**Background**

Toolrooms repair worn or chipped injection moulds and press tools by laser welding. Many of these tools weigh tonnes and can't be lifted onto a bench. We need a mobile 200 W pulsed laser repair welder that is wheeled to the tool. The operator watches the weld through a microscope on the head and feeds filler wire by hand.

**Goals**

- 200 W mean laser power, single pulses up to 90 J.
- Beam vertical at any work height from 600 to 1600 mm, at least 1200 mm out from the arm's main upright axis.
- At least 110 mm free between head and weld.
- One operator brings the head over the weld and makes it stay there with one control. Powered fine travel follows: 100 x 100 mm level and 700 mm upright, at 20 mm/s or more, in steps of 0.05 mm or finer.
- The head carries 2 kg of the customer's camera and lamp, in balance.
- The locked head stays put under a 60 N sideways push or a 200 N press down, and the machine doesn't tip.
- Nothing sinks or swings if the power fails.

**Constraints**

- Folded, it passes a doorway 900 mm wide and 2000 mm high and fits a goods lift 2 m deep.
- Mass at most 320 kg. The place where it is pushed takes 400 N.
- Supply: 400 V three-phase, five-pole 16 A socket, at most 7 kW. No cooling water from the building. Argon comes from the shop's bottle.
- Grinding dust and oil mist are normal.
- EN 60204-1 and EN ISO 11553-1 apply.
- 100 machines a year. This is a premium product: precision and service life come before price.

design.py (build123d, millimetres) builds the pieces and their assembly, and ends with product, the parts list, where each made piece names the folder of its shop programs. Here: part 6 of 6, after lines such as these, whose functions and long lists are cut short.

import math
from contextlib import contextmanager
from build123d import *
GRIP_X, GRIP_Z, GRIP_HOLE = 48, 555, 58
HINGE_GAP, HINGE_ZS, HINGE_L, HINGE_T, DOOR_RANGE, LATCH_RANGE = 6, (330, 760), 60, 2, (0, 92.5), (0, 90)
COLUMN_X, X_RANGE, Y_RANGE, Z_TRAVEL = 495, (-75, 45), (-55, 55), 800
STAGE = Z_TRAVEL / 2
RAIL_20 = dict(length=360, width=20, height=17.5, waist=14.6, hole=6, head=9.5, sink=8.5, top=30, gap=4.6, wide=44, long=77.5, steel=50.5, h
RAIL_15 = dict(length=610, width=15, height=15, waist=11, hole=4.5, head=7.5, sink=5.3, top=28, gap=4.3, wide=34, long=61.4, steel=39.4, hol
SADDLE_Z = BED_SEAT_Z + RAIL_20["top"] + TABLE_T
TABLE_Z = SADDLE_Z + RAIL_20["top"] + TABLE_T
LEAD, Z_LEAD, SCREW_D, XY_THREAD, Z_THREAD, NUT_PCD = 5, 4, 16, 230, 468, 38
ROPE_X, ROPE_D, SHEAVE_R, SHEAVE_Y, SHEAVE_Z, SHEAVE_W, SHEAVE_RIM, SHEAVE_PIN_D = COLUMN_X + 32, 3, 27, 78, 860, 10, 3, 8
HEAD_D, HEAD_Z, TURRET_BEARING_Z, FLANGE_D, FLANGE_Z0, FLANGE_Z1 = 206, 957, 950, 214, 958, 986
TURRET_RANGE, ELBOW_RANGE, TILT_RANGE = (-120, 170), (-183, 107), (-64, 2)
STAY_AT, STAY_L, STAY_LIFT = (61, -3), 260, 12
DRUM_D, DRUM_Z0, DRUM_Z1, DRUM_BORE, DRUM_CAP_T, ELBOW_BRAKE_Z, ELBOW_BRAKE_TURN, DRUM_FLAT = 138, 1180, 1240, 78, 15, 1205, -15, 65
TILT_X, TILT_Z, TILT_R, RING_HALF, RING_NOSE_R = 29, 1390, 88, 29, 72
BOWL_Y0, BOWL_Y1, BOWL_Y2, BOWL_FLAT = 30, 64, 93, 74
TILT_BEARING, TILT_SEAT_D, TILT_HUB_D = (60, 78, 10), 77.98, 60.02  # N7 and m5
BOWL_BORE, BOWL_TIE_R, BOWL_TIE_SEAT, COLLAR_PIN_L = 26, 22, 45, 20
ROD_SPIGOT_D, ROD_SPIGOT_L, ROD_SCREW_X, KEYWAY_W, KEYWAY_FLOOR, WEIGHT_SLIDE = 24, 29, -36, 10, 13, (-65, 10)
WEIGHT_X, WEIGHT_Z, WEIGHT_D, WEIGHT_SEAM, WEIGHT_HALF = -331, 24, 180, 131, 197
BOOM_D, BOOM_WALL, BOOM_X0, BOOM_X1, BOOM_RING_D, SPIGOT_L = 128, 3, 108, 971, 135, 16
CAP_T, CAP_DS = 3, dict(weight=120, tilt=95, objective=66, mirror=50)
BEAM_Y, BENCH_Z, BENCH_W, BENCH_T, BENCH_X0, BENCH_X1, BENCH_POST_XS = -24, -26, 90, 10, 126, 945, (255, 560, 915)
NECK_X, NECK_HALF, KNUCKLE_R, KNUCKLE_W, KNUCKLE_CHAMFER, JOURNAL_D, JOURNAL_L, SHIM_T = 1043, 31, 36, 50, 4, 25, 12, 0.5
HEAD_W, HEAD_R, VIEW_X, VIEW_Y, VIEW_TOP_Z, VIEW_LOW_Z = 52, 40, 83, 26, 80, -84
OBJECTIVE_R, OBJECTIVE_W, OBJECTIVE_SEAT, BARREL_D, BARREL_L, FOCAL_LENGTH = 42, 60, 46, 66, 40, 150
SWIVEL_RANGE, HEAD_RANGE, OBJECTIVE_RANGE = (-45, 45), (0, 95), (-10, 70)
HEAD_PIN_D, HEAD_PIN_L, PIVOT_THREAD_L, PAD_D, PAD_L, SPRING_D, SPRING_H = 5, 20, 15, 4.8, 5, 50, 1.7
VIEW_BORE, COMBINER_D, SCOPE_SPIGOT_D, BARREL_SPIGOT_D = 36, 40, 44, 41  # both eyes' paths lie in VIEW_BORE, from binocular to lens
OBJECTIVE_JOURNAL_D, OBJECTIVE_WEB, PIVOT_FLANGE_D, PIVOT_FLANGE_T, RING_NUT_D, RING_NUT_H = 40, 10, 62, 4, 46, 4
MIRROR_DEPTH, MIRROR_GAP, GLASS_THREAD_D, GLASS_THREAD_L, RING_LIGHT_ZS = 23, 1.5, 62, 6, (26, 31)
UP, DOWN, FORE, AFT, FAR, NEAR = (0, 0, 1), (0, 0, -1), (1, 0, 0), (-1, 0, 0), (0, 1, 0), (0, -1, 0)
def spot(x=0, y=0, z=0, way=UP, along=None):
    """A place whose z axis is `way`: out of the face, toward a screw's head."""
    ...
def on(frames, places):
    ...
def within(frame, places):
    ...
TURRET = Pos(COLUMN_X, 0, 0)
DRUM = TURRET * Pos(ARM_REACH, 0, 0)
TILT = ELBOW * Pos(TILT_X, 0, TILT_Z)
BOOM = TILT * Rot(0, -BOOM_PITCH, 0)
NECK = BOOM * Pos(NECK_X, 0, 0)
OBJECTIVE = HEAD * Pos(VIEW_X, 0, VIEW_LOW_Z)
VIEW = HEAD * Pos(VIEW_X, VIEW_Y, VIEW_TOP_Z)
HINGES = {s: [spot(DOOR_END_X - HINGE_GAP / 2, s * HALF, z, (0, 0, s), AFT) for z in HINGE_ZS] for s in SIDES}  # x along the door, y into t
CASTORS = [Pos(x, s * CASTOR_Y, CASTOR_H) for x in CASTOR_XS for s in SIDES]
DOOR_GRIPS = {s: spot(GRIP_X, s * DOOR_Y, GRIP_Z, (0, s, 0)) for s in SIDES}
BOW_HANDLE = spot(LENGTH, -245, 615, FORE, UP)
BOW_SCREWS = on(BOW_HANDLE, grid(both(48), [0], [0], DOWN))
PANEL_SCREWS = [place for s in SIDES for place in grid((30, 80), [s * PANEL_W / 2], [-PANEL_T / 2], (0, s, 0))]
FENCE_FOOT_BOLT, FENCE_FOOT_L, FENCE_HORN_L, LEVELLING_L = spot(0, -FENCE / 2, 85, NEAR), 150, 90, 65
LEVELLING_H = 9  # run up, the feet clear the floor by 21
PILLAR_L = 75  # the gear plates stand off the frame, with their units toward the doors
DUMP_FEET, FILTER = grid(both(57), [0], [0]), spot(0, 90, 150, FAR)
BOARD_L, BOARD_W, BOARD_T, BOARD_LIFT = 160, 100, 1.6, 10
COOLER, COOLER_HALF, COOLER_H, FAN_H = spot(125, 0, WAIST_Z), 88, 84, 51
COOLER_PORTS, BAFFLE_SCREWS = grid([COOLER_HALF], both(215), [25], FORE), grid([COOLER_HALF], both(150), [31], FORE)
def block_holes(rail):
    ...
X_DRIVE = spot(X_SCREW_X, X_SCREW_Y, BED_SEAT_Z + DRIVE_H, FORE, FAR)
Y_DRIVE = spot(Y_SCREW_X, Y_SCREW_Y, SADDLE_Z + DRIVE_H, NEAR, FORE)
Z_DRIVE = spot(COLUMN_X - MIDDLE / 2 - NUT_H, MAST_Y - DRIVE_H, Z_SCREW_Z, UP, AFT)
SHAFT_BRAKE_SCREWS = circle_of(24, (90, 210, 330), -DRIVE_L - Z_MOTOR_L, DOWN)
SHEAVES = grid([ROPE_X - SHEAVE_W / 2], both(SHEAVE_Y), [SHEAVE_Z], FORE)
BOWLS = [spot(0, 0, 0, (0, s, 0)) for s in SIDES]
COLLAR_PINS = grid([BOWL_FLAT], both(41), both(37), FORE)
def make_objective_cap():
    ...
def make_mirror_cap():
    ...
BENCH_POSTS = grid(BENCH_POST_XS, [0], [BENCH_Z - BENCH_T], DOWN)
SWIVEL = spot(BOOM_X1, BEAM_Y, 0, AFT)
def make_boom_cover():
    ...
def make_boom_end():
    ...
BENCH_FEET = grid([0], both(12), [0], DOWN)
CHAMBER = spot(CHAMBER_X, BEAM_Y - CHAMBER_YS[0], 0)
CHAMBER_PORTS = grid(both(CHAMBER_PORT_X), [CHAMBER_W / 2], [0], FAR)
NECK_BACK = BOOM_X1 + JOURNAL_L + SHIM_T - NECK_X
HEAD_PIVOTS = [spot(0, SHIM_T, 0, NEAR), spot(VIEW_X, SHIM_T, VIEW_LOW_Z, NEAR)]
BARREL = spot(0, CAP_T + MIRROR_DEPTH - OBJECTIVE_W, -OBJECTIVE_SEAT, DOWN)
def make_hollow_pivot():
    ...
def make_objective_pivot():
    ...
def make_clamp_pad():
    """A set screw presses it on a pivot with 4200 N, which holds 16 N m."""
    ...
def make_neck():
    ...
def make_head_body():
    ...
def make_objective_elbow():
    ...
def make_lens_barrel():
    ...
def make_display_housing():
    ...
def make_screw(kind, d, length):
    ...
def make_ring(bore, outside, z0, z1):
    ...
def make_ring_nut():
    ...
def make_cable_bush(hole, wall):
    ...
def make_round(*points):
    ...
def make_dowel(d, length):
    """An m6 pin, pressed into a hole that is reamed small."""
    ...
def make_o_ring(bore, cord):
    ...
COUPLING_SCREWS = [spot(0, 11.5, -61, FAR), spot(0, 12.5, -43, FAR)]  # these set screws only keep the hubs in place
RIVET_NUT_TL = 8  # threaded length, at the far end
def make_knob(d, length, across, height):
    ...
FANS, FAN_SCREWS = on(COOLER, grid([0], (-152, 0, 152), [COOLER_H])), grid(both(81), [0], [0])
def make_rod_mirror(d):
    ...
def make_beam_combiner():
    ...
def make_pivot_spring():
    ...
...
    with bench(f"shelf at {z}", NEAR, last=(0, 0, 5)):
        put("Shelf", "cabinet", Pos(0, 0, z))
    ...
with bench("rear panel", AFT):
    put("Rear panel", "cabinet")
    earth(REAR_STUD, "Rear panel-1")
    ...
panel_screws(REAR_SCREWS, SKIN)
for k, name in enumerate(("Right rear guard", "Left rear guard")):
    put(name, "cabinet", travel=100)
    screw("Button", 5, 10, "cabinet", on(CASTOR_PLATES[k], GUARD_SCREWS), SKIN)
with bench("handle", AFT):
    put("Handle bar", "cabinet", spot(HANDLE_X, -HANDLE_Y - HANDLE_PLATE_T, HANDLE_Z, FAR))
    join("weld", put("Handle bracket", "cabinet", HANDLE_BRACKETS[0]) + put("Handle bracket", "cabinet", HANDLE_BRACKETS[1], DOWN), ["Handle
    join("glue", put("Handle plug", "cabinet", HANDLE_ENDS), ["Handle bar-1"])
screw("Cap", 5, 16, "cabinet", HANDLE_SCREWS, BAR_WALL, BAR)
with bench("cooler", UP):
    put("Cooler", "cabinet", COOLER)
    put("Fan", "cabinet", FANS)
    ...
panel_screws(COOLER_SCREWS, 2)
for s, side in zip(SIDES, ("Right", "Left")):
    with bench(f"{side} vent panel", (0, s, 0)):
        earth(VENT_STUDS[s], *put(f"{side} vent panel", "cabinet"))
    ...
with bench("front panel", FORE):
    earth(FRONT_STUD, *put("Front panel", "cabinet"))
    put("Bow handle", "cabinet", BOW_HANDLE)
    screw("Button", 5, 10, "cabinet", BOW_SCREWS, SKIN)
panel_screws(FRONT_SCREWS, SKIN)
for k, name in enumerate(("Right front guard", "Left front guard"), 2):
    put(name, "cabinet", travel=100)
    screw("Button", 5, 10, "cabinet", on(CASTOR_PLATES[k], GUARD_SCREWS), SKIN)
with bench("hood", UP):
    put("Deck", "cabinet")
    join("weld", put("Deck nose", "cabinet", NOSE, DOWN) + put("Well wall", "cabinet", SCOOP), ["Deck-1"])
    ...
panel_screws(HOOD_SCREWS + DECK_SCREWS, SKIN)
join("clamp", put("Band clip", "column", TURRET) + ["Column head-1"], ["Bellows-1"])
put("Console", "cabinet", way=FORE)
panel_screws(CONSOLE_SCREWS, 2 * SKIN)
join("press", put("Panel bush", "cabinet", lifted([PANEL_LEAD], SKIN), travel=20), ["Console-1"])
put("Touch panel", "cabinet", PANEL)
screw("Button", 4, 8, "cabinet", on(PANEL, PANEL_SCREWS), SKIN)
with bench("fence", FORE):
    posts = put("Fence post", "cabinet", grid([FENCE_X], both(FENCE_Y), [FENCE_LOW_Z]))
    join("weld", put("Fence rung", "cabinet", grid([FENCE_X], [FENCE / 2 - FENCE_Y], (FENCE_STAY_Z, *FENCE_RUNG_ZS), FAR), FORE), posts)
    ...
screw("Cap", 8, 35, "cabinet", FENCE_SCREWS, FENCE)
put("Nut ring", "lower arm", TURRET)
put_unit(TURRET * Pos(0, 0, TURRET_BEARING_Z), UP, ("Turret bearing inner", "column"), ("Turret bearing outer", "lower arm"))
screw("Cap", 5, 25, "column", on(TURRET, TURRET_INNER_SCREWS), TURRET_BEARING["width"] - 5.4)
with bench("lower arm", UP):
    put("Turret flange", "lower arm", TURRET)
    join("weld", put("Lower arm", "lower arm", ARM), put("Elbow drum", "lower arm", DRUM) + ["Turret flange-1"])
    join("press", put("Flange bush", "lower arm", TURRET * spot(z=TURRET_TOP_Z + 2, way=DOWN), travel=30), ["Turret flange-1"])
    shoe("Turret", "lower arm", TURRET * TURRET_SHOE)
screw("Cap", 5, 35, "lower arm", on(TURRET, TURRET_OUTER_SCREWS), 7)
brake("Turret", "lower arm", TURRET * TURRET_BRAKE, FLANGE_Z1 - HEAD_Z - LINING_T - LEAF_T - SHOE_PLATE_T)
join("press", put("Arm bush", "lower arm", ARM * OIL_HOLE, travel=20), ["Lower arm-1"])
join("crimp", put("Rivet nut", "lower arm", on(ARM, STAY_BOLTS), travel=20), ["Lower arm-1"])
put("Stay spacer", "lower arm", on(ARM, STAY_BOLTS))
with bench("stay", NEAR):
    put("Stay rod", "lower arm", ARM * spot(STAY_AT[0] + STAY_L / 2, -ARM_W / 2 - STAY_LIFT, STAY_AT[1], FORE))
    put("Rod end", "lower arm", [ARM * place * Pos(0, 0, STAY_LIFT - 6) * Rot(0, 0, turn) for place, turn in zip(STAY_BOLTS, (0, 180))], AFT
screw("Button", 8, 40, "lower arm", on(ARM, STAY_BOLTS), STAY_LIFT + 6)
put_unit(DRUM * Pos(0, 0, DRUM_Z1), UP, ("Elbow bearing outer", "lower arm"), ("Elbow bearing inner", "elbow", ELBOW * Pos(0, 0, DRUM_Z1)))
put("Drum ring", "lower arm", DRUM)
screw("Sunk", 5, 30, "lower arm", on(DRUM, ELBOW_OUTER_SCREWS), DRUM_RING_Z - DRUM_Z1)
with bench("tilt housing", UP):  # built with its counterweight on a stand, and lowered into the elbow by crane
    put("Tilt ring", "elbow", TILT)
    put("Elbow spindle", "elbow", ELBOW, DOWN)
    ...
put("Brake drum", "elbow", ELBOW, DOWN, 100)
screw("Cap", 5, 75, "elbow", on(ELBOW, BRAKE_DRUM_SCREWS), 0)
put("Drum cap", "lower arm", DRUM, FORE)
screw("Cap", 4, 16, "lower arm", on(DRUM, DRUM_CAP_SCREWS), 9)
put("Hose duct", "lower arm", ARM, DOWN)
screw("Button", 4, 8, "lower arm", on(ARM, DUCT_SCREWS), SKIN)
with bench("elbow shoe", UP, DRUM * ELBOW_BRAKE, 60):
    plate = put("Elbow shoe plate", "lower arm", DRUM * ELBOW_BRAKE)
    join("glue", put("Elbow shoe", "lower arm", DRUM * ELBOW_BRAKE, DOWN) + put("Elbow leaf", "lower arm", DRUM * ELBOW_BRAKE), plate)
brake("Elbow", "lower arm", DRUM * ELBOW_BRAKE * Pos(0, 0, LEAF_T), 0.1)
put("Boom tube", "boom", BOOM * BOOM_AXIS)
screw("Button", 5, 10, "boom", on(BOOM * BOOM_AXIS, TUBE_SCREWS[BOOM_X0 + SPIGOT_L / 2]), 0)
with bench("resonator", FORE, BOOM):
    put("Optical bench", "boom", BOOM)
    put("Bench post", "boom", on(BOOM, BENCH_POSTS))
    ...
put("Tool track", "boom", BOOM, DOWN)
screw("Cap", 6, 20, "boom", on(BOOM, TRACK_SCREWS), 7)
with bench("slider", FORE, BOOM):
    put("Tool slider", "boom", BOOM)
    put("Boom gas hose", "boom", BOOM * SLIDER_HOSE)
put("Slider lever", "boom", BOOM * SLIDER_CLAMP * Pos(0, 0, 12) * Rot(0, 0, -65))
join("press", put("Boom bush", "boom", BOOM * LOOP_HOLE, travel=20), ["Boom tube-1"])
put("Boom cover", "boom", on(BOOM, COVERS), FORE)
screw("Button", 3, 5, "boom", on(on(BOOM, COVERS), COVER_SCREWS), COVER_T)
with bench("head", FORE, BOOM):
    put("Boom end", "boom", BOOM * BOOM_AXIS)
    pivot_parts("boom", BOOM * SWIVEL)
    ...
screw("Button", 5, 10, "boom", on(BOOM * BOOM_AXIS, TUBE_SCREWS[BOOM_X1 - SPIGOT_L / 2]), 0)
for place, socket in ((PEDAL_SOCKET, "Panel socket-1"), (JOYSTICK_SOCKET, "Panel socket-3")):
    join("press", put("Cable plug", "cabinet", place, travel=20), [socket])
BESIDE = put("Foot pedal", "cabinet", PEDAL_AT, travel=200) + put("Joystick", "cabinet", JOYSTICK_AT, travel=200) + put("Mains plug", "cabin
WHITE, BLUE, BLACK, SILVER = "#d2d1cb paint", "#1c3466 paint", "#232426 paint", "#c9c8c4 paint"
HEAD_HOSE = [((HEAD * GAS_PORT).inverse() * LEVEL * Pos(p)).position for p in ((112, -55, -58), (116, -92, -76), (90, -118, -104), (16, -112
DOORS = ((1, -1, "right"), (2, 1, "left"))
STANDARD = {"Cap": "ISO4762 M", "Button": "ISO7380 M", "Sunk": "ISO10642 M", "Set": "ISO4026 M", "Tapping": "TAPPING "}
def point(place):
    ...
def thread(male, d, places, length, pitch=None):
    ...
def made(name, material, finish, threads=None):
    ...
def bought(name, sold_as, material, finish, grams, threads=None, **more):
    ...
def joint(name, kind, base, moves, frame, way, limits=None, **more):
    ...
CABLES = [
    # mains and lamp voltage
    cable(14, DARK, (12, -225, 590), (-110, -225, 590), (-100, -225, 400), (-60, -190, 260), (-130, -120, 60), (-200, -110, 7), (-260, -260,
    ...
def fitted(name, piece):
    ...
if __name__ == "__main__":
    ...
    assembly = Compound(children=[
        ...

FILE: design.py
        *fitted("Boom bush", make_cable_bush(20, BOOM_WALL + 1)),  # Boom bush
        *fitted("Boom cover", make_boom_cover()),  # Boom cover
        *fitted("Button screw M3x5", make_screw(*SCREWS["Button screw M3x5"])),  # Button screw M3x5
        *fitted("Boom end", make_boom_end()),  # Boom end
        *fitted("Pivot washer", make_ring(JOURNAL_D + 0.1, 32, 0, SHIM_T)),  # Pivot washer
        *fitted("Pivot spring", make_pivot_spring()),  # Pivot spring
        *fitted("Neck", make_neck()),  # Neck
        *fitted("Stop pin", make_dowel(HEAD_PIN_D, HEAD_PIN_L)),  # Stop pin
        *fitted("Hollow pivot", make_hollow_pivot()),  # Hollow pivot
        *fitted("Clamp pad", make_clamp_pad()),  # Clamp pad
        *fitted("Set screw M6x16", make_screw(*SCREWS["Set screw M6x16"])),  # Set screw M6x16
        *fitted("Head body", make_head_body()),  # Head body
        *fitted("Objective pivot", make_objective_pivot()),  # Objective pivot
        *fitted("Sunk screw M3x10", make_screw(*SCREWS["Sunk screw M3x10"])),  # Sunk screw M3x10
        *fitted("Wave washer", make_ring(OBJECTIVE_JOURNAL_D + 0.5, RING_NUT_D, 0, SHIM_T)),  # Wave washer
        *fitted("Objective elbow", make_objective_elbow()),  # Objective elbow
        *fitted("Objective washer", make_ring(OBJECTIVE_JOURNAL_D + 0.1, RING_NUT_D, 0, SHIM_T)),  # Objective washer
        *fitted("Ring nut", make_ring_nut()),  # Ring nut
        *fitted("Mirror cap ring", make_o_ring(CAP_DS["mirror"] - 4, 2)),  # Mirror cap ring
        *fitted("Mirror cap", make_mirror_cap()),  # Mirror cap
        *fitted("Turning mirror", make_rod_mirror(16)),  # Turning mirror
        *fitted("Objective cap ring", make_o_ring(CAP_DS["objective"] - 4, 2)),  # Objective cap ring
        *fitted("Objective cap", make_objective_cap()),  # Objective cap
        *fitted("Viewing mirror", make_rod_mirror(VIEW_BORE)),  # Viewing mirror
        *fitted("Thumb screw", make_knob(6, 55, 24, 14)),  # Thumb screw
        *fitted("Lens barrel", make_lens_barrel()),  # Lens barrel
        *fitted("Focusing lens", make_round((0, 14), (17, 16), (20, 16), (20, 24), (0, 27))),  # Focusing lens
        *fitted("Ring light", make_ring(40, 56, *RING_LIGHT_ZS)),  # Ring light
        *fitted("Set screw M4x10", make_screw(*SCREWS["Set screw M4x10"])),  # Set screw M4x10
        *fitted("Protective glass", make_protective_glass()),  # Protective glass
        *fitted("Beam dump", make_round((0, -10), (8, -10), (8, 0), (10, 0), (10, 2), (0, 2))),  # Beam dump
        *fitted("Beam combiner", make_beam_combiner()),  # Beam combiner
        *fitted("Viewing shutter", make_round((0, COMBINER_D / 2 - VIEW_TOP_Z), (COMBINER_D / 2 - 0.05, COMBINER_D / 2 - VIEW_TOP_Z), (COMBINER_D / 2 - 0.05, -40), (0, -40))),  # Viewing shutter
        *fitted("Gas fitting", make_gas_fitting()),  # Gas fitting
        *fitted("Head gas hose", make_jointed_hose(*HEAD_HOSE)),  # Head gas hose
        *fitted("Display housing", make_display_housing()),  # Display housing
        *fitted("Cap screw M4x14", make_screw(*SCREWS["Cap screw M4x14"])),  # Cap screw M4x14
        *fitted("Keypad", make_keypad()),  # Keypad
        *fitted("Keypad display", make_lcd()),  # Keypad display
        *fitted("Tapping screw M2.9x9.5", make_screw(*SCREWS["Tapping screw M2.9x9.5"])),  # Tapping screw M2.9x9.5
        *fitted("Viewing wedge", make_viewing_wedge()),  # Viewing wedge
        *fitted("Binocular", make_binocular()),  # Binocular
        *fitted("Eyepiece", make_eyepiece()),  # Eyepiece
        *fitted("Microscope screw", make_knob(5, 25, 16, 8)),  # Microscope screw
        *fitted("Cable plug", make_round((0, 4), (6, 4), (6, 12), (10, 12), (10, 26), (8, 28), (8, 46), (4.5, 62), (0, 62))),  # Cable plug
        *fitted("Foot pedal", make_foot_pedal()),  # Foot pedal
        *fitted("Joystick", make_joystick()),  # Joystick
        *fitted("Mains plug", make_mains_plug()),  # Mains plug
    ])

    product = {
        "name": "Mobile 200 W pulsed laser repair welder",
        "yearly": 100,
        "pieces": {
            **made("Bed plate", "mild steel S235", WHITE),
            **made("Skirt", "mild steel S235", WHITE),
            **made("Sill", "mild steel S235", WHITE),
            **made("Castor plate", "mild steel S235", WHITE),
            **made("Cross rail", "mild steel S235", WHITE),
            **made("Rear post", "mild steel S235", WHITE),
            **made("Front post", "mild steel S235", WHITE),
            **made("Side rail", "mild steel S235", WHITE),
            **made("Top rail", "mild steel S235", WHITE),
            **made("Handle rail", "mild steel S235", WHITE),
            **made("Hood rail", "mild steel S235", WHITE),
            **made("Front rail", "mild steel S235", WHITE),
            **made("Rear panel", "steel DC01", WHITE),
            **made("Front panel", "steel DC01", WHITE),
            **made("Right door", "steel DC01", WHITE),
            **made("Left door", "steel DC01", WHITE),
            **made("Deck", "steel DC01", WHITE),
            **made("Deck nose", "steel DC01", WHITE),
            **made("Well wall", "steel DC01", WHITE),
            **made("Hood", "steel DC01", WHITE),
            **made("Console", "steel DC01", WHITE),
            **made("Horn doubler", "steel DC01", WHITE),
            **made("Long lip", "steel DC01", WHITE),
            **made("Middle lip", "steel DC01", WHITE),
            **made("Short lip", "steel DC01", WHITE),
            **made("Right vent panel", "steel DC01", BLUE),
            **made("Left vent panel", "steel DC01", BLUE),
            **made("Right rear guard", "steel DC01", BLUE),
            **made("Left rear guard", "steel DC01", BLUE),
            **made("Right front guard", "steel DC01", BLUE),
            **made("Left front guard", "steel DC01", BLUE),
            **made("Handle bar", "mild steel S235", BLACK),
            **made("Handle bracket", "mild steel S235", BLACK),
            **made("Fence post", "mild steel S235", BLACK),
            **made("Fence rung", "mild steel S235", BLACK),
            **made("Fence stay", "mild steel S235", BLACK),
            **made("Fence horn", "mild steel S235", BLACK),
            **made("Fence foot", "mild steel S235", BLACK),
            **made("Shelf", "galvanised steel DX51D", "zinc steel"),
            **made("Drive plate", "galvanised steel DX51D", "zinc steel"),
            **made("Mains plate", "galvanised steel DX51D", "zinc steel"),
            **made("Air baffle", "galvanised steel DX51D", "zinc steel"),
            **made("Horn", "aluminium 6061-T6", BLACK),
            **made("Horn foot", "mild steel S235", BLACK),
            **made("Bellows ring", "aluminium 5052-H32", "#55545a paint"),
            **made("Motion board", "FR4", "green plastic"),
            **made("Saddle", "aluminium 6061-T6", "aluminium"),
            **made("Table", "aluminium 6061-T6", "aluminium"),
            **made("Right mast", "aluminium 6061-T6", "aluminium"),
            **made("Left mast", "aluminium 6061-T6", "aluminium"),
            **made("Mast tie", "aluminium 6061-T6", "aluminium"),
            **made("Middle stage", "aluminium 6061-T6", "aluminium"),
            **made("Carriage plate", "aluminium 6061-T6", "aluminium"),
            **made("Carriage shim", "stainless steel 304", "stainless steel"),
            **made("Drive housing", "aluminium 6061-T6", "aluminium"),
            **made("Nut block", "aluminium 6061-T6", "aluminium"),
            **made("Sheave block", "aluminium 6061-T6", "aluminium"),
            **made("Optical bench", "aluminium 6061-T6", "aluminium", thread(False, 6, BENCH_POSTS, BENCH_T)),
            **made("Bench post", "aluminium 6061-T6", "aluminium", thread(True, 6, [spot(z=-2)], 7)),
            **made("Tool track", "aluminium 6061-T6", "aluminium"),
            **made("Tool slider", "aluminium 6061-T6", "aluminium"),
            **made("Brake body", "aluminium 6061-T6", "aluminium"),
            **made("Chamber stop", "aluminium 6061-T6", "aluminium"),
            **made("Bearing cap", "mild steel S235", "zinc steel"),
            **made("Nut ring", "mild steel S235", "zinc steel"),
            **made("Clamp pad", "phosphor bronze", "bronze"),
            **made("Brake drum", "stainless steel 304", "stainless steel"),
            **made("Sheave", "phosphor bronze", "bronze"),
            **made("Column tube", "mild steel S235", "zinc steel"),
            **made("Column foot", "mild steel S235", "zinc steel"),
            **made("Column head", "mild steel S235", "zinc steel"),
            **made("Turret flange", "aluminium 6061-T6", BLUE),
            **made("Lower arm", "aluminium 6061-T6", BLUE),
            **made("Elbow drum", "aluminium 6061-T6", BLUE),
            **made("Hose duct", "aluminium 5052-H32", SILVER),
            **made("Stay rod", "stainless steel 303", "stainless steel", thread(True, 8, [spot(z=STAY_L / 2 - 20), spot(z=20 - STAY_L / 2, way=DOWN)], 40)),
            **made("Drum cap", "aluminium 6061-T6", SILVER),
            **made("Drum ring", "aluminium 6061-T6", SILVER),
            **made("Elbow spindle", "aluminium 6061-T6", SILVER),
            **made("Tilt ring", "aluminium 6061-T6", SILVER),
            **made("Tilt bowl", "aluminium 6061-T6", SILVER),
            **made("Weight end", "aluminium 6061-T6", SILVER),
            **made("Boom collar", "aluminium 6061-T6", SILVER),
            **made("Boom tube", "aluminium 6061-T6", SILVER),
            **made("Boom end", "aluminium 6061-T6", SILVER),
            **made("Neck", "aluminium 6061-T6", SILVER, thread(False, 20, [spot(NECK_BACK, BEAM_Y, 0, AFT)], PIVOT_THREAD_L + 3)),
            **made("Head body", "aluminium 6061-T6", SILVER, thread(False, 20, HEAD_PIVOTS[:1], PIVOT_THREAD_L + 3)),
            **made("Objective elbow", "aluminium 6061-T6", SILVER),
            **made("Brake disc", "stainless steel 304", "stainless steel"),
            **made("Brake cap", "steel C45", "zinc steel"),
            **made("Brake piston", "stainless steel 303", "stainless steel"),
            **made("Hollow pivot", "stainless steel 303", "stainless steel", thread(True, 20, [spot(z=-JOURNAL_L - SHIM_T - 2.5)], PIVOT_THREAD_L - 2.5)),
            **made("Objective pivot", "stainless steel 303", "stainless steel", thread(True, OBJECTIVE_JOURNAL_D, [spot(z=OBJECTIVE_WEB + RING_NUT_H + 1.5)], RING_NUT_H + 1, 1)),
            **made("Turret shoe", "phenolic laminate", "brown plastic"),
            **made("Elbow shoe", "phenolic laminate", "brown plastic"),
            **made("Tilt shoe", "phenolic laminate", "brown plastic"),
            **made("Shoe leaf", "spring steel", "blackened steel"),
            **made("Elbow leaf", "spring steel", "blackened steel"),
            **made("Shoe plate", "steel C45", "zinc steel"),
            **made("Elbow shoe plate", "steel C45", "zinc steel"),
            **made("Weight rod", "steel C45", "nickel"),
            **made("Weight drum", "mild steel S235", SILVER),
            **made("Weight cap", "aluminium 5052-H32", BLUE),
            **made("Tilt cap", "aluminium 5052-H32", BLUE),
            **made("Objective cap", "aluminium 5052-H32", BLUE),
            **made("Mirror cap", "aluminium 5052-H32", BLUE),
            **made("Boom cover", "aluminium 5052-H32", BLUE),
            **made("Pump chamber", "stainless steel 316", "stainless steel"),
            **made("Chamber end", "acetal (POM)", "white plastic"),
            **made("Gland plate", "stainless steel 304", "stainless steel"),
            **made("Lens barrel", "aluminium 6061-T6", "#8d8a8c paint", thread(True, GLASS_THREAD_D, [spot(z=BARREL_L - 3)], GLASS_THREAD_L - 1.5, 0.75)),
            **made("Display housing", "PA12", "#b9b8b4 plastic"),
            **bought("Castor head", "twin-race castor 166 mm with thread guards, brake pedal and direction lock, 250 kg", "steel", "zinc steel", 350, thread(False, 12, [spot()], 22)),
            **bought("Castor pedal", "twin-race castor 166 mm with thread guards, brake pedal and direction lock, 250 kg", "PA6-GF30", "#1f3a78 plastic", 60),
            **bought("Castor fork", "twin-race castor 166 mm with thread guards, brake pedal and direction lock, 250 kg", "steel", "#c4c1b8 plastic", 900),
            **bought("Castor wheel", "twin-race castor 166 mm with thread guards, brake pedal and direction lock, 250 kg", "polyurethane on nylon", "#2c2b29 plastic", 700),
            **bought("Water tank", "deionized water tank 4 l with filler, drain cock, filter head, level and temperature sensors", "HDPE", "white plastic", 4900, thread(False, 20, [FILTER], 12)),
            **bought("Filter cartridge", "spin-on deionizing filter cartridge 70 x 100, M20 x 1.5", "PP", "white plastic", 400, thread(True, 20, [spot()], 10)),
            **bought("Water pump", "magnet-drive turbine pump 230 V 350 W, 10 l/min at 6 bar, with flow switch", "stainless steel 316", "dark grey paint", 5400),
            **bought("Cooler", "stainless water-to-air heat exchanger, 6.7 kW at 20 K and 1200 m3/h", "stainless steel 316", "stainless steel", 8300, thread(False, 4, within(COOLER, on(FANS, FAN_SCREWS)) + BAFFLE_SCREWS, 10)),
            **bought("Fan", "fan 172 x 150 x 51, 24 V 36 W, 400 m3/h at 150 Pa, with run input", "aluminium", "black paint", 800),
            **bought("Fan guard", "wire finger guard 172 x 150, holes at 162, gaps under 6", "steel", "black paint", 45),
            **bought("Charger", "capacitor charger 3 x 400 V in, 0 to 500 V 6 kW out, set to 5.3 kW, with set-point and inhibit inputs, covered terminals, line filter and fan", "steel", "zinc steel", 15000),
            **bought("Capacitor bank", "capacitor bank 4 x 10000 uF 550 V with IGBT pulse switch, fuse and bleed resistors", "aluminium", "#23408e plastic", 9000),
            **bought("Simmer unit", "flashlamp simmer supply 500 mA and laser controller with RS-485 and covered terminals, 230 V 150 W", "aluminium", "aluminium", 2500),
            **bought("Oil unit", "micro hydraulic power pack 24 V 150 W, 200 bar, with relief valve, 3/2 valve and pressure switch", "steel", "dark grey paint", 5000),
            **bought("Motor supply", "enclosed power supply 230 V to 48 V 350 W", "aluminium", "aluminium", 760),
            **bought("Control supply", "enclosed power supply 230 V to 24 V 350 W", "aluminium", "aluminium", 760),
            **bought("Stepper driver", "microstep driver 48 V 5.6 A", "aluminium", "black paint", 280),
            **bought("Argon valve", "2/2 solenoid valve for argon, 24 V 4 W, closed at rest", "brass", "brass", 180),
            **bought("DIN rail", "top-hat rail 35 x 7.5, 240 long", "steel", "zinc steel", 80),
            **bought("Circuit breaker", "circuit breaker 3-pole 400 V 16 A", "PA6", "light grey plastic", 330),
            **bought("Contactor", "contactor 4-pole 400 V 25 A, coil 24 V", "PA6", "dark grey plastic", 400),
            **bought("Control breaker", "circuit breaker, pole and neutral, 230 V 6 A", "PA6", "light grey plastic", 120),
            **bought("Safety relay", "two-channel safety relay 24 V, PL d", "PA6", "yellow plastic", 180),
            **bought("Terminal row", "row of terminal blocks 400 V 32 A with earth terminal", "PA6", "grey plastic", 120),
            **bought("Board pillar", "hexagon standoff M3 x 10, male and female", "brass", "brass", 2, thread(True, 3, [spot()], 5) + thread(False, 3, [spot(z=BOARD_LIFT)], 7)),
            **bought("Plate pillar", "hexagon standoff M4 x 75, 10 across flats, male and female", "steel", "zinc steel", 50, thread(True, 4, [spot()], 8) + thread(False, 4, [spot(z=PILLAR_L)], 10)),
            **bought("Dump unit", "capacitor dump unit 600 V: relay 24 V, closed without current, and resistor 20 ohm 6 kJ, covered", "aluminium", "aluminium", 550),
            **bought("Rail 20", "profile rail and carriages 20, 360 long, 17.8 kN", "bearing steel", "ground steel", 795),
            **bought("Carriage 20", "profile rail and carriages 20, 360 long, 17.8 kN", "bearing steel", "ground steel", 300, thread(False, 5, block_holes(RAIL_20), RAIL_20["deep"])),
            **bought("Rail 15", "profile rail and carriages 15, 610 long, 11.4 kN, preloaded", "bearing steel", "ground steel", 885),
            **bought("Carriage 15", "profile rail and carriages 15, 610 long, 11.4 kN, preloaded", "bearing steel", "ground steel", 180, thread(False, 4, block_holes(RAIL_15), RAIL_15["deep"])),
            **bought("Buffer", "steel stop 12 x 15 with polyurethane sleeve and M5 stud, class 10.9", "steel and polyurethane", "black plastic", 10, thread(True, 5, [spot()], 7)),
            **bought("Reference switch", "inductive proximity switch 24 V, normally closed, 4 mm on all metals", "PBT-GF30", "orange plastic", 25),
            **bought("Lead clip", "adhesive cable clip for a 3 mm lead", "PA6", "black plastic", 0.6),
            **bought("Encoder head", "read head of a magnetic linear encoder, 24 V, steps of 0.05 mm, for 5 mm poles, sealed", "aluminium", "black paint", 28),
            **bought("Lift scale", "magnetic scale 10 x 1.5, 450 long, 5 mm poles, with steel cover and adhesive back", "steel and rubber", "dark grey plastic", 30),
            **bought("Switch spacer", "spacer sleeve 4.3 x 9 x 3", "steel", "zinc steel", 1.2),
            **bought("Table screw", "ball screw and nut 16 x 5, thread 230 long, 13.5 kN", "bearing steel", "bright steel", 390, thread(True, 12, [spot(z=-22)], 14, 1)),
            **bought("Table nut", "ball screw and nut 16 x 5, thread 230 long, 13.5 kN", "bearing steel", "grey steel", 220),
            **bought("Lift screw", "ball screw and nut 16 x 4, thread 468 long, 9.5 kN", "bearing steel", "bright steel", 720, thread(True, 12, [spot(z=-22)], 14, 1)),
            **bought("Lift nut", "ball screw and nut 16 x 4, thread 468 long, 9.5 kN", "bearing steel", "grey steel", 180),
            **bought("Screw bearing outer", "paired angular contact bearings 7001, 12 x 28 x 16", "bearing steel", "bright steel", 28),
            **bought("Screw bearing inner", "paired angular contact bearings 7001, 12 x 28 x 16", "bearing steel", "bright steel", 16),
            **bought("Bearing spacer", "spacer sleeve 12 x 17 x 7", "steel", "bright steel", 6),
            **bought("Lock nut", "self-locking bearing nut M12 x 1", "steel", "blackened steel", 12, thread(False, 12, [spot(z=-23)], 8, 1)),
            **bought("Coupling", "jaw coupling 25 x 30 without play, D-bores 8 and 10, 5 N m; its jaws drive even without the spider", "aluminium", "aluminium", 35, thread(False, 4, COUPLING_SCREWS, 7)),
            **bought("Window plug", "oval blanking plug 18 x 32", "rubber EPDM", "black rubber", 3.5),
            **bought("Table motor", "NEMA 23 stepper motor 56 x 76, 48 V 2.8 A, 1.9 N m", "steel", "black paint", 800),
            **bought("Table motor rotor", "NEMA 23 stepper motor 56 x 76, 48 V 2.8 A, 1.9 N m", "steel", "bright steel", 300),
            **bought("Lift motor", "NEMA 23 stepper motor 56 x 112 with rear shaft, 48 V 4.2 A, 3 N m", "steel", "black paint", 1200, thread(False, 3, SHAFT_BRAKE_SCREWS, 7)),
            **bought("Lift motor rotor", "NEMA 23 stepper motor 56 x 112 with rear shaft, 48 V 4.2 A, 3 N m", "steel", "bright steel", 500),
            **bought("Lift brake", "permanent-magnet holding brake 3.2 N m, 24 V 12 W, shut without current", "steel", "zinc steel", 330),
            **bought("Lift brake disc", "permanent-magnet holding brake 3.2 N m, 24 V 12 W, shut without current", "steel", "black plastic", 30),
            **bought("Rope end", "swaged threaded terminal M6 for 3 mm wire rope", "stainless steel 316", "stainless steel", 15, thread(True, 6, [spot()], 9)),
            **bought("Rope adjuster", "rigging screw M6 with lock nuts, swaged on 3 mm wire rope, 30 mm of travel", "stainless steel 316", "stainless steel", 60, thread(True, 6, [spot()], 12)),
            **bought("Hose clip", "P-clip with long tab for 30 mm, rubber-lined steel, M6", "steel", "zinc steel", 22),
            **bought("Earth stud", "earth weld stud M5 x 12 with wide flange, ring terminals and lock nut", "mild steel S235", "zinc steel", 5),
            **bought("Earth lug", "earth ring terminal M5 for 2.5 mm2", "copper", "tin", 1),
            **bought("Fence plug", "ribbed tube plug for 25 x 25 x 2", "HDPE", "black plastic", 3),
            **bought("Band clip", "worm-drive band clip 200 to 220 mm, 9 wide", "stainless steel 304", "black paint", 45),
            **bought("Rivet nut", "blind rivet nut M8, flat head, sheet 3-5.5, steel", "zinc steel", "zinc steel", 7.31, thread(False, 8, [spot(z=-11)], RIVET_NUT_TL)),
            **bought("Tie sleeve", "precision spacer sleeve 8.4 x 14 x 38, ends ground to 0.01", "steel", "ground steel", 29),
            **bought("Gas fitting", "push-in Y fitting M10 for two 4 mm hoses, with sealing ring", "brass", "nickel", 18, thread(True, 10, [spot()], 10)),
            **bought("Foot pedal", "multifunction foot switch 24 V, two treadles: argon at half travel, laser at full", "aluminium", "#8f8d88 paint", 2400),
            **bought("Joystick", "three-axis Hall joystick unit 5 V, outputs 0.5 to 4.5 V, with magnetic base", "ABS", "black plastic", 800),
            **bought("Mains plug", "industrial mains plug IEC 60309, 400 V 16 A, five poles with earth", "PA6", "red plastic", 160),
            **bought("Sheave axle", "hardened dowel pin 8 m6 x 24, steel, ISO 8734", "bearing steel", "ground steel", 9.4),
            **bought("Mains gland", "cable gland M25 x 1.5 with bend protection, cable 9 to 17 mm", "PA6", "black plastic", 25, thread(True, 25, [spot()], 12, 1.5)),
            **bought("Panel nut M25", "gland locknut M25 x 1.5", "PA6", "black plastic", 4, thread(False, 25, [spot(z=6)], 6, 1.5)),
            **bought("Main switch", "rotary main switch 3-pole 400 V 25 A, one-hole fixing M22", "PA6", "red plastic", 130, thread(True, 22, [spot(z=0)], 12, 1)),
            **bought("Panel socket", "circular panel socket M19, 8 poles, 24 V 5 A", "brass", "chrome", 30, thread(True, 19, [spot(z=0)], 12, 1)),
            **bought("Cable plug", "push-pull cable plug, 8 poles, keyed, with bend sleeve", "brass and PVC", "dark grey plastic", 35),
            **bought("Argon inlet", "bulkhead quick coupling M19 for argon", "brass", "brass", 45, thread(True, 19, [spot(z=0)], 12, 1)),
            **bought("Stop button", "emergency stop button 16 mm, head 32, 2 NC, 24 V 3 A", "PA6", "red plastic", 25, thread(True, 16, [spot(z=0)], 12, 1)),
            **bought("Key switch", "key switch M19, 24 V 2 A, with key", "zinc", "chrome", 55, thread(True, 19, [spot(z=0)], 12, 1)),
            **bought("Panel nut M16", "panel nut M16 x 1", "brass", "chrome", 5, thread(False, 16, [spot(z=3)], 3, 1)),
            **bought("Panel nut M19", "panel nut M19 x 1", "brass", "chrome", 5, thread(False, 19, [spot(z=3)], 3, 1)),
            **bought("Panel nut M22", "panel nut M22 x 1", "brass", "chrome", 5, thread(False, 22, [spot(z=3)], 3, 1)),
            **bought("Bow handle", "bow handle 96 mm, M5", "aluminium", "black paint", 70, thread(False, 5, within(BOW_HANDLE, BOW_SCREWS), 12)),
            **bought("Handle plug", "tube end plug for 32 x 2", "aluminium", "aluminium", 15),
            **bought("Panel bush", "rubber grommet for a 24 mm hole", "rubber EPDM", "black rubber", 4),
            **bought("Foot bush", "rubber edge grommet for a 64 mm hole", "rubber EPDM", "black rubber", 9),
            **bought("Flange bush", "rubber edge grommet for a 56 mm hole", "rubber EPDM", "black rubber", 9),
            **bought("Arm bush", "rubber grommet for a 9 mm hole", "rubber EPDM", "black rubber", 0.7),
            **bought("Boom bush", "rubber grommet for a 20 mm hole", "rubber EPDM", "black rubber", 3),
            **bought("Baffle bush", "rubber grommet for a 20 mm hole in sheet", "rubber EPDM", "black rubber", 2),
            **bought("Door grip", "quarter-turn latch in a round recessed grip 70 mm, with detent and key lock", "zinc", "black plastic", 190, thread(True, GRIP_HOLE, [spot()], 22, 1.5)),
            **bought("Latch bar", "quarter-turn latch in a round recessed grip 70 mm, with detent and key lock", "zinc", "black plastic", 110),
            **bought("Grip nut", "panel nut M58 x 1.5", "PA6", "black plastic", 6, thread(False, GRIP_HOLE, [spot(z=5)], 5, 1.5)),
            **bought("Hinge leaf", "flush cabinet hinge 60 mm, one leaf to weld and one to screw", "steel", WHITE, 30),
            **bought("Hinge flap", "flush cabinet hinge 60 mm, one leaf to weld and one to screw", "steel", WHITE, 30),
            **bought("Horn knob", "star knob 34 mm with M6 stud", "PA6", "black plastic", 18, thread(True, 6, [spot()], 10)),
            **bought("Bellows", "sewn bellows of coated fabric, 206 to 392 mm, 850 mm stretched", "fabric", "#262526 plastic", 600, flexible=True),
            **bought("Touch panel", "touch panel 7 inch, 24 V 8 W", "aluminium", "#9c9c98 paint", 900, thread(False, 4, PANEL_SCREWS, 9)),
            **bought("Levelling screw", "flat levelling foot M10 x 65 with hexagon socket", "steel", "zinc steel", 75, thread(True, 10, [spot(z=LEVELLING_H + LEVELLING_L)], LEVELLING_L)),
            "Clinch nut": {"bought": "CLINCH M4"},
            "Nut M10": {"bought": "ISO4032 M10"},
            **bought("Turret bearing inner", "bolted crossed roller bearing 80 x 165 x 22, sealed, both rings counterbored, static 50.9 kN", "bearing steel", "ground steel", 1121),
            **bought("Turret bearing outer", "bolted crossed roller bearing 80 x 165 x 22, sealed, both rings counterbored, static 50.9 kN", "bearing steel", "ground steel", 1479),
            **bought("Elbow bearing inner", "bolted crossed roller bearing 55 x 120 x 15, sealed, rings counterbored from opposite sides, static 29.5 kN", "bearing steel", "ground steel", 380),
            **bought("Elbow bearing outer", "bolted crossed roller bearing 55 x 120 x 15, sealed, rings counterbored from opposite sides, static 29.5 kN", "bearing steel", "ground steel", 620),
            **bought("Tilt bearing inner", "thin section ball bearing 60 x 78 x 10, sealed, 11.4 kN", "bearing steel", "bright steel", 45),
            **bought("Tilt bearing outer", "thin section ball bearing 60 x 78 x 10, sealed, 11.4 kN", "bearing steel", "bright steel", 60),
            "Piston ring": {"bought": "ORING 25x1.5"},
            "Stem ring": {"bought": "ORING 9x1.5"},
            **bought("Brake springs", "disc spring stack, 4 nests of three A25 25 x 12.2 x 1.5, free length 20.2, 6500 N at 19", "spring steel", "blackened steel", 53),
            **bought("Oil banjo", "banjo fitting M5 for two 4 mm oil hoses, with bonded seals, 250 bar", "steel", "zinc steel", 15, thread(True, 5, [spot()], 4)),
            **bought("Bleed banjo", "banjo fitting M5 with bleed valve and test port, with bonded seals, 250 bar", "steel", "zinc steel", 45, thread(True, 5, [spot()], 4)),
            **bought("Arm stop pin", "hardened dowel pin 8 m6 x 30, steel, ISO 8734", "bearing steel", "ground steel", 12),
            **bought("Collar pin", "hardened dowel pin 8 m6 x 20, steel, ISO 8734", "bearing steel", "ground steel", 7.8),
            **bought("Collar seal", "slit rubber sealing insert for a 56 mm hole and a bundle of cables", "rubber EPDM", "black rubber", 28),
            **bought("Stop pin", "hardened dowel pin 5 m6 x 20, steel, ISO 8734", "bearing steel", "ground steel", 3),
            **bought("Stay spacer", "spacer sleeve 8 x 14 x 4.5", "stainless steel 304", "stainless steel", 4),
            **bought("Rod end", "rod end M8, female, bore 8", "steel", "zinc steel", 45, thread(False, 8, [spot(36, 0, 6, FORE)], 18)),
            **bought("Weight lever", "flat clamping lever M8 x 55, 63 mm", "zinc", "black paint", 80, thread(True, 8, [spot()], 55)),
            **bought("Slider lever", "clamping lever M6 x 12, 63 mm", "zinc", "black paint", 55, thread(True, 6, [spot()], 12)),
            **bought("Reflector", "glazed ceramic pump reflector 32 x 158 with two water ports", "alumina", "white plastic", 170),
            **bought("Flow tube", "twin-bore flow tube 25 x 130, samarium glass, bores 12 and 7", "glass", "clear", 110),
            "Chamber ring": {"bought": "ORING 32x2"},
            "Gland ring": {"bought": "ORING 6x1.5"},
            "Lamp ring": {"bought": "ORING 10x1.5"},
            **bought("Laser rod", "Nd:YAG laser rod 6 x 190", "glass", "#d9b8e0 plastic", 24),
            **bought("Flashlamp", "xenon flashlamp 10 x 276, bore 8, arc 130, 500 V 6 kW, water cooled", "glass", "clear", 45),
            **bought("Lamp cap", "push-on lamp terminal in an insulating cap, 25 kV", "PTFE and brass", "white plastic", 10),
            **bought("Cover switch", "inductive safety switch 24 V, 8 mm on all metals, PL d", "PBT-GF30", "yellow plastic", 30, thread(False, 4, BENCH_FEET, 8)),
            **bought("Hose nipple", "self-sealing quick coupling M10 for 8 mm hose, with sealing ring", "stainless steel 316", "stainless steel", 16, thread(True, 10, [spot()], 8.5)),
            **bought("Mirror mount", "kinematic mirror mount 20 mm with two adjusters", "aluminium", "black paint", 90, thread(False, 4, BENCH_FEET, 8)),
            **bought("Rear mirror", "laser mirror 20 x 5, high reflector at 1064 nm", "glass", "clear", 4),
            **bought("Output mirror", "output coupler 20 x 5, 60 % at 1064 nm", "glass", "clear", 4),
            **bought("Beam shutter", "laser safety shutter 24 V 5 W with position switch", "aluminium", "black paint", 160, thread(False, 4, BENCH_FEET, 8)),
            **bought("Beam expander", "motorized beam expander 1 to 2 x on a four-axis mount, 24 V 6 W", "aluminium", "black paint", 480, thread(False, 4, BENCH_FEET, 8)),
            **bought("Igniter", "flashlamp trigger transformer 20 kV, potted", "epoxy", "dark grey plastic", 350, thread(False, 4, BENCH_FEET, 8)),
            **bought("Boom gas hose", "jointed hose 1/4 inch with side inlet, cock and nozzle, 140 long", "acetal (POM)", "#1d3f73 plastic", 30, thread(True, 10, [spot()], 10)),
            **bought("Head gas hose", "jointed hose 1/4 inch with cock and nozzle, 420 long", "acetal (POM)", "#1d3f73 plastic", 75, thread(True, 10, [spot()], 10)),
            **bought("Pivot washer", "thrust washer 25 x 32 x 0.5", "phosphor bronze", "bronze", 1.4),
            **bought("Pivot spring", "disc spring C50, 50 x 25.4 x 1.25, free height 2.85, 1500 N at 1.7", "spring steel", "blackened steel", 14),
            **bought("Objective washer", "thrust washer 40 x 46 x 0.5", "phosphor bronze", "bronze", 1.8),
            **bought("Wave washer", "wave spring washer 40.5 x 46, free height 2, 250 N at 0.5", "spring steel", "blackened steel", 1.2),
            **bought("Ring nut", "self-locking ring nut M40 x 1, 46 x 4", "stainless steel 303", "stainless steel", 12, thread(False, OBJECTIVE_JOURNAL_D, [spot(z=RING_NUT_H)], RING_NUT_H, 1)),
            **bought("Thumb screw", "thumb screw M6 x 55, knob 24 x 14", "stainless steel 304", "black paint", 35, thread(True, 6, [spot()], 55)),
            **bought("Microscope screw", "knurled thumb screw M5 x 25", "stainless steel 304", "stainless steel", 15, thread(True, 5, [spot()], 25)),
            **bought("Turning mirror", "45 degree rod mirror 16 mm, coated for 1064 nm", "glass", "chrome", 12),
            **bought("Viewing mirror", "45 degree rod mirror 36 mm, coated for 1064 nm and visible light", "glass", "chrome", 58),
            "Mirror cap ring": {"bought": "ORING 46x2"},
            "Objective cap ring": {"bought": "ORING 62x2"},
            **bought("Focusing lens", "achromat 40 mm, focal length 150", "glass", "clear", 30),
            **bought("Ring light", "LED ring light 56 x 40 x 5, 24 V 2 W", "aluminium", "white plastic", 14),
            **bought("Protective glass", "protective window in a knurled screw-on ring M62 x 0.75", "glass and aluminium", "#4a2422 plastic", 26,
                     thread(False, GLASS_THREAD_D, [spot(z=BARREL_L - 3)], GLASS_THREAD_L - 0.5, 0.75)),
            **bought("Beam dump", "screw plug M16", "steel", "blackened steel", 18, thread(True, 16, [spot()], 10)),
            **bought("Beam combiner", "mounted dichroic mirror 40 mm with a keying flat, 45 degrees, reflects 1064 nm", "glass", "clear", 70),
            **bought("Viewing shutter", "liquid crystal viewing shutter 24 V with infrared and ultraviolet filters, 40 mm", "glass", "dark grey plastic", 45),
            **bought("Keypad", "membrane keypad with lit LCD, brake release key and emission light, 24 V 2 W", "PET on aluminium", "#4c4a4a plastic", 50),
            **bought("Keypad display", "membrane keypad with lit LCD, brake release key and emission light, 24 V 2 W", "glass", "#8fc2ae plastic", 45),
            **bought("Viewing wedge", "binocular with tilt wedge and two 10x eyepieces for spectacle wearers", "aluminium", "#2c2b2d paint", 180),
            **bought("Binocular", "binocular with tilt wedge and two 10x eyepieces for spectacle wearers", "aluminium", "#cfc9b2 paint", 850),
            **bought("Eyepiece", "binocular with tilt wedge and two 10x eyepieces for spectacle wearers", "aluminium and glass", "#30333a paint", 110),
            **{name: {"bought": f"{STANDARD[kind]}{d}x{length}"} for name, (kind, d, length) in SCREWS.items()},
        },

        "bodies": BODIES,
        "joins": JOINS,
        "joints": [
            joint("X", "slide", "cabinet", "saddle", TURRET * Pos(0, 0, SADDLE_Z), FORE, X_RANGE),
            joint("Y", "slide", "saddle", "table", TURRET * Pos(0, 0, TABLE_Z), FAR, Y_RANGE),
            joint("Z", "slide", "table", "column", TURRET * Pos(0, 0, SHEAVE_Z), UP, (0, Z_TRAVEL)),
            joint("Z middle stage", "slide", "table", "middle stage", TURRET * Pos(0, 0, SHEAVE_Z), UP, (0, STAGE)),
            joint("X screw", "hinge", "cabinet", "X screw", X_DRIVE, UP),
            joint("Y screw", "hinge", "saddle", "Y screw", Y_DRIVE, UP),
            joint("Z screw", "hinge", "table", "Z screw", Z_DRIVE, UP),
            *[joint(f"{side} sheave", "hinge", "middle stage", f"{side} sheave", place, UP) for side, place in zip(("right", "left"), SHEAVES)],
            joint("turret", "hinge", "column", "lower arm", TURRET * Pos(0, 0, HEAD_Z), UP, TURRET_RANGE, holds_by=["Turret shoe-1", "Brake disc-1"]),
            joint("elbow", "hinge", "lower arm", "elbow", DRUM * Pos(0, 0, DRUM_Z1), UP, ELBOW_RANGE, holds_by=["Elbow shoe-1", "Brake drum-1"]),
            joint("tilt", "hinge", "elbow", "boom", TILT, NEAR, TILT_RANGE, holds_by=["Tilt shoe-1", "Tilt bowl-2"]),
            joint("counterweight", "slide", "boom", "counterweight", BOOM * Pos(WEIGHT_X, 0, 0), FORE, WEIGHT_SLIDE, holds_by=["Weight lever-1", "Weight rod-2"]),
            joint("head swivel", "hinge", "boom", "neck", BOOM * SWIVEL, DOWN, SWIVEL_RANGE, holds_by=["Clamp pad-1", "Hollow pivot-1"]),
            joint("head tilt", "hinge", "neck", "head", NECK, NEAR, HEAD_RANGE, holds_by=["Clamp pad-2", "Hollow pivot-2"]),
            joint("objective tilt", "hinge", "head", "objective", OBJECTIVE, NEAR, OBJECTIVE_RANGE, holds_by=["Clamp pad-3", "Objective elbow-1"]),
            # the microscope turns all round on its spigot, until it meets the display
            joint("microscope", "hinge", "head", "microscope", VIEW, UP, (-142, 120), holds_by=["Microscope screw-1", "Viewing wedge-1"]),
            *[joint(f"{side} door", "hinge", "cabinet", f"{side} door", HINGES[s][0], DOWN, DOOR_RANGE, after={f"{side} latch": LATCH_RANGE[1]}) for _, s, side in DOORS],
            *[joint(f"{side} latch", "hinge", f"{side} door", f"{side} latch", DOOR_GRIPS[s], UP, LATCH_RANGE, holds_by=[f"Latch bar-{k}", f"Door grip-{k}"]) for k, s, side in DOORS],
            *[joint(f"{name} swivel", "hinge", "cabinet", f"{name} fork", place, UP) for name, place in zip(CASTOR_NAMES[:2], CASTORS)],
            *[joint(f"{name} wheel", "hinge", f"{name} fork" if "rear" in name else "cabinet", f"{name} wheel", place, UP) for name, place in zip(CASTOR_NAMES, WHEELS)],
        ],
        "couples": [
            {"follows": "X screw", "drive": "X", "ratio": -360 / LEAD, "between": ["Table screw-2", "Table nut-2"], "unit": True},
            {"follows": "Y screw", "drive": "Y", "ratio": 360 / LEAD, "between": ["Table screw-1", "Table nut-1"], "unit": True},
            {"follows": "Z middle stage", "drive": "Z", "ratio": STAGE / Z_TRAVEL, "cable": True},
            {"follows": "Z screw", "drive": "Z middle stage", "ratio": -360 / Z_LEAD, "between": ["Lift screw-1", "Lift nut-1"], "unit": True},
        ],
        "stops": [
            {"joint": "X", "at": X_RANGE[0], "between": ["Carriage 20-3", "Buffer-1"]},
            {"joint": "X", "at": X_RANGE[1], "between": ["Carriage 20-4", "Buffer-2"]},
            {"joint": "Y", "at": Y_RANGE[0], "between": ["Carriage 20-5", "Buffer-3"]},
            {"joint": "Y", "at": Y_RANGE[1], "between": ["Carriage 20-6", "Buffer-4"]},
            {"joint": "Z", "at": 0, "between": ["Carriage 15-4", "Buffer-5"]},
            {"joint": "Z", "at": Z_TRAVEL, "between": ["Carriage 15-3", "Buffer-6"]},
            *[{"joint": name, "at": end, "between": pair} for name, ends, pair in (
                ("turret", TURRET_RANGE, ["Arm stop pin-1", "Turret flange-1"]), ("elbow", ELBOW_RANGE, ["Arm stop pin-2", "Drum ring-1"]),
                ("tilt", TILT_RANGE, ["Arm stop pin-3", "Tilt bowl-1"]), ("counterweight", WEIGHT_SLIDE, [STOP_SCREW, "Weight rod-1"]),
                ("head swivel", SWIVEL_RANGE, ["Stop pin-1", "Boom end-1"]), ("head tilt", HEAD_RANGE, ["Stop pin-2", "Neck-1"]),
                ("objective tilt", OBJECTIVE_RANGE, ["Stop pin-3", "Objective elbow-1"])) for end in ends],
            *[{"joint": f"{side} latch", "at": end, "between": [f"Latch bar-{k}", f"Door grip-{k}"]} for k, _, side in DOORS for end in LATCH_RANGE],
            *[{"joint": f"{side} door", "at": end, "between": [f"{side.title()} door-1", other]}
              for k, _, side in DOORS for end, other in zip(DOOR_RANGE, (f"Sill-{k}", f"{side.title()} front guard-1"))],
        ],
        "drives": [  # thrust = torque x 2 pi x 0.9 / lead, with 1.25 N m at full speed on X and Y and 2.3 N m on Z, where the ropes halve it
            {"joint": "X", "by": ["Table motor-2", "Table motor rotor-2"], "rated": 1400, "peak": 2100, "speed": 25},
            {"joint": "Y", "by": ["Table motor-1", "Table motor rotor-1"], "rated": 1400, "peak": 2100, "speed": 25},
            {"joint": "Z", "by": ["Lift motor-1", "Lift motor rotor-1"], "rated": 1600, "peak": 2100, "speed": 25, "brake": True},
        ],
        "tools": [{"on": "Lens barrel-1", "at": point(OBJECTIVE * BARREL * Pos(0, 0, 20 + FOCAL_LENGTH)), "payload_kg": 2}],  # camera and lamp on the head
        "tolerances": {"Tilt bowl": {  # the collar's pins span both bowls, so their holes are placed from the hub's end, which lies on the tie sleeve
            "datums": [[0, BOWL_TIE_R, RING_HALF - TILT_BEARING[2]], [0, TILT_HUB_D / 2, RING_HALF - TILT_BEARING[2] / 2], [BOWL_FLAT, 0, BOWL_Y1]],
            "features": [{"at": point(place * Pos(0, 0, -COLLAR_PIN_L / 4)), "size": "H7", "position": 0.02} for place in within(BOWLS[1], COLLAR_PINS[2:])]}},
        "beside": BESIDE,
        "slings": [["Bellows-1", "cabinet", "column"]],
        "cables": CABLES,
        "order": STEPS[0],
        "show": [
            {"move": {"tilt": -30, "head tilt": 50, "elbow": -13}, "seconds": 1.5},
            {"move": {"Z": 420, "turret": -35, "elbow": 20, "tilt": -45, "head swivel": 20, "objective tilt": 20}, "seconds": 2},
            {"move": {"X": 40, "Y": 50}, "light": True, "seconds": 1},
            {"move": {"X": -40, "Y": -50}, "seconds": 1},
            {"move": {"X": 0, "Y": 0, "Z": 0, "turret": 0, "elbow": 0, "tilt": 0, "head swivel": 0, "head tilt": 0, "objective tilt": 0}, "seconds": 1.5},
        ],
        "spec": {"grams": 320000, "volts": 400, "watts": 7000,
                 "loads": [{"on": "Handle bar-1", "newtons": 400, "way": FORE}, {"on": "Head body-1", "newtons": 200, "way": DOWN}, {"in": "Brake body-1", "bar": 200}],
                 "flows": [{"of": "water", "bar": 6, "bore": 5, **{end: point(BOOM * CHAMBER * port * Pos(0, 0, 8)) for end, port in zip(("in", "out"), CHAMBER_PORTS)}}]},  # 10 l/min cool lamp and rod
    }
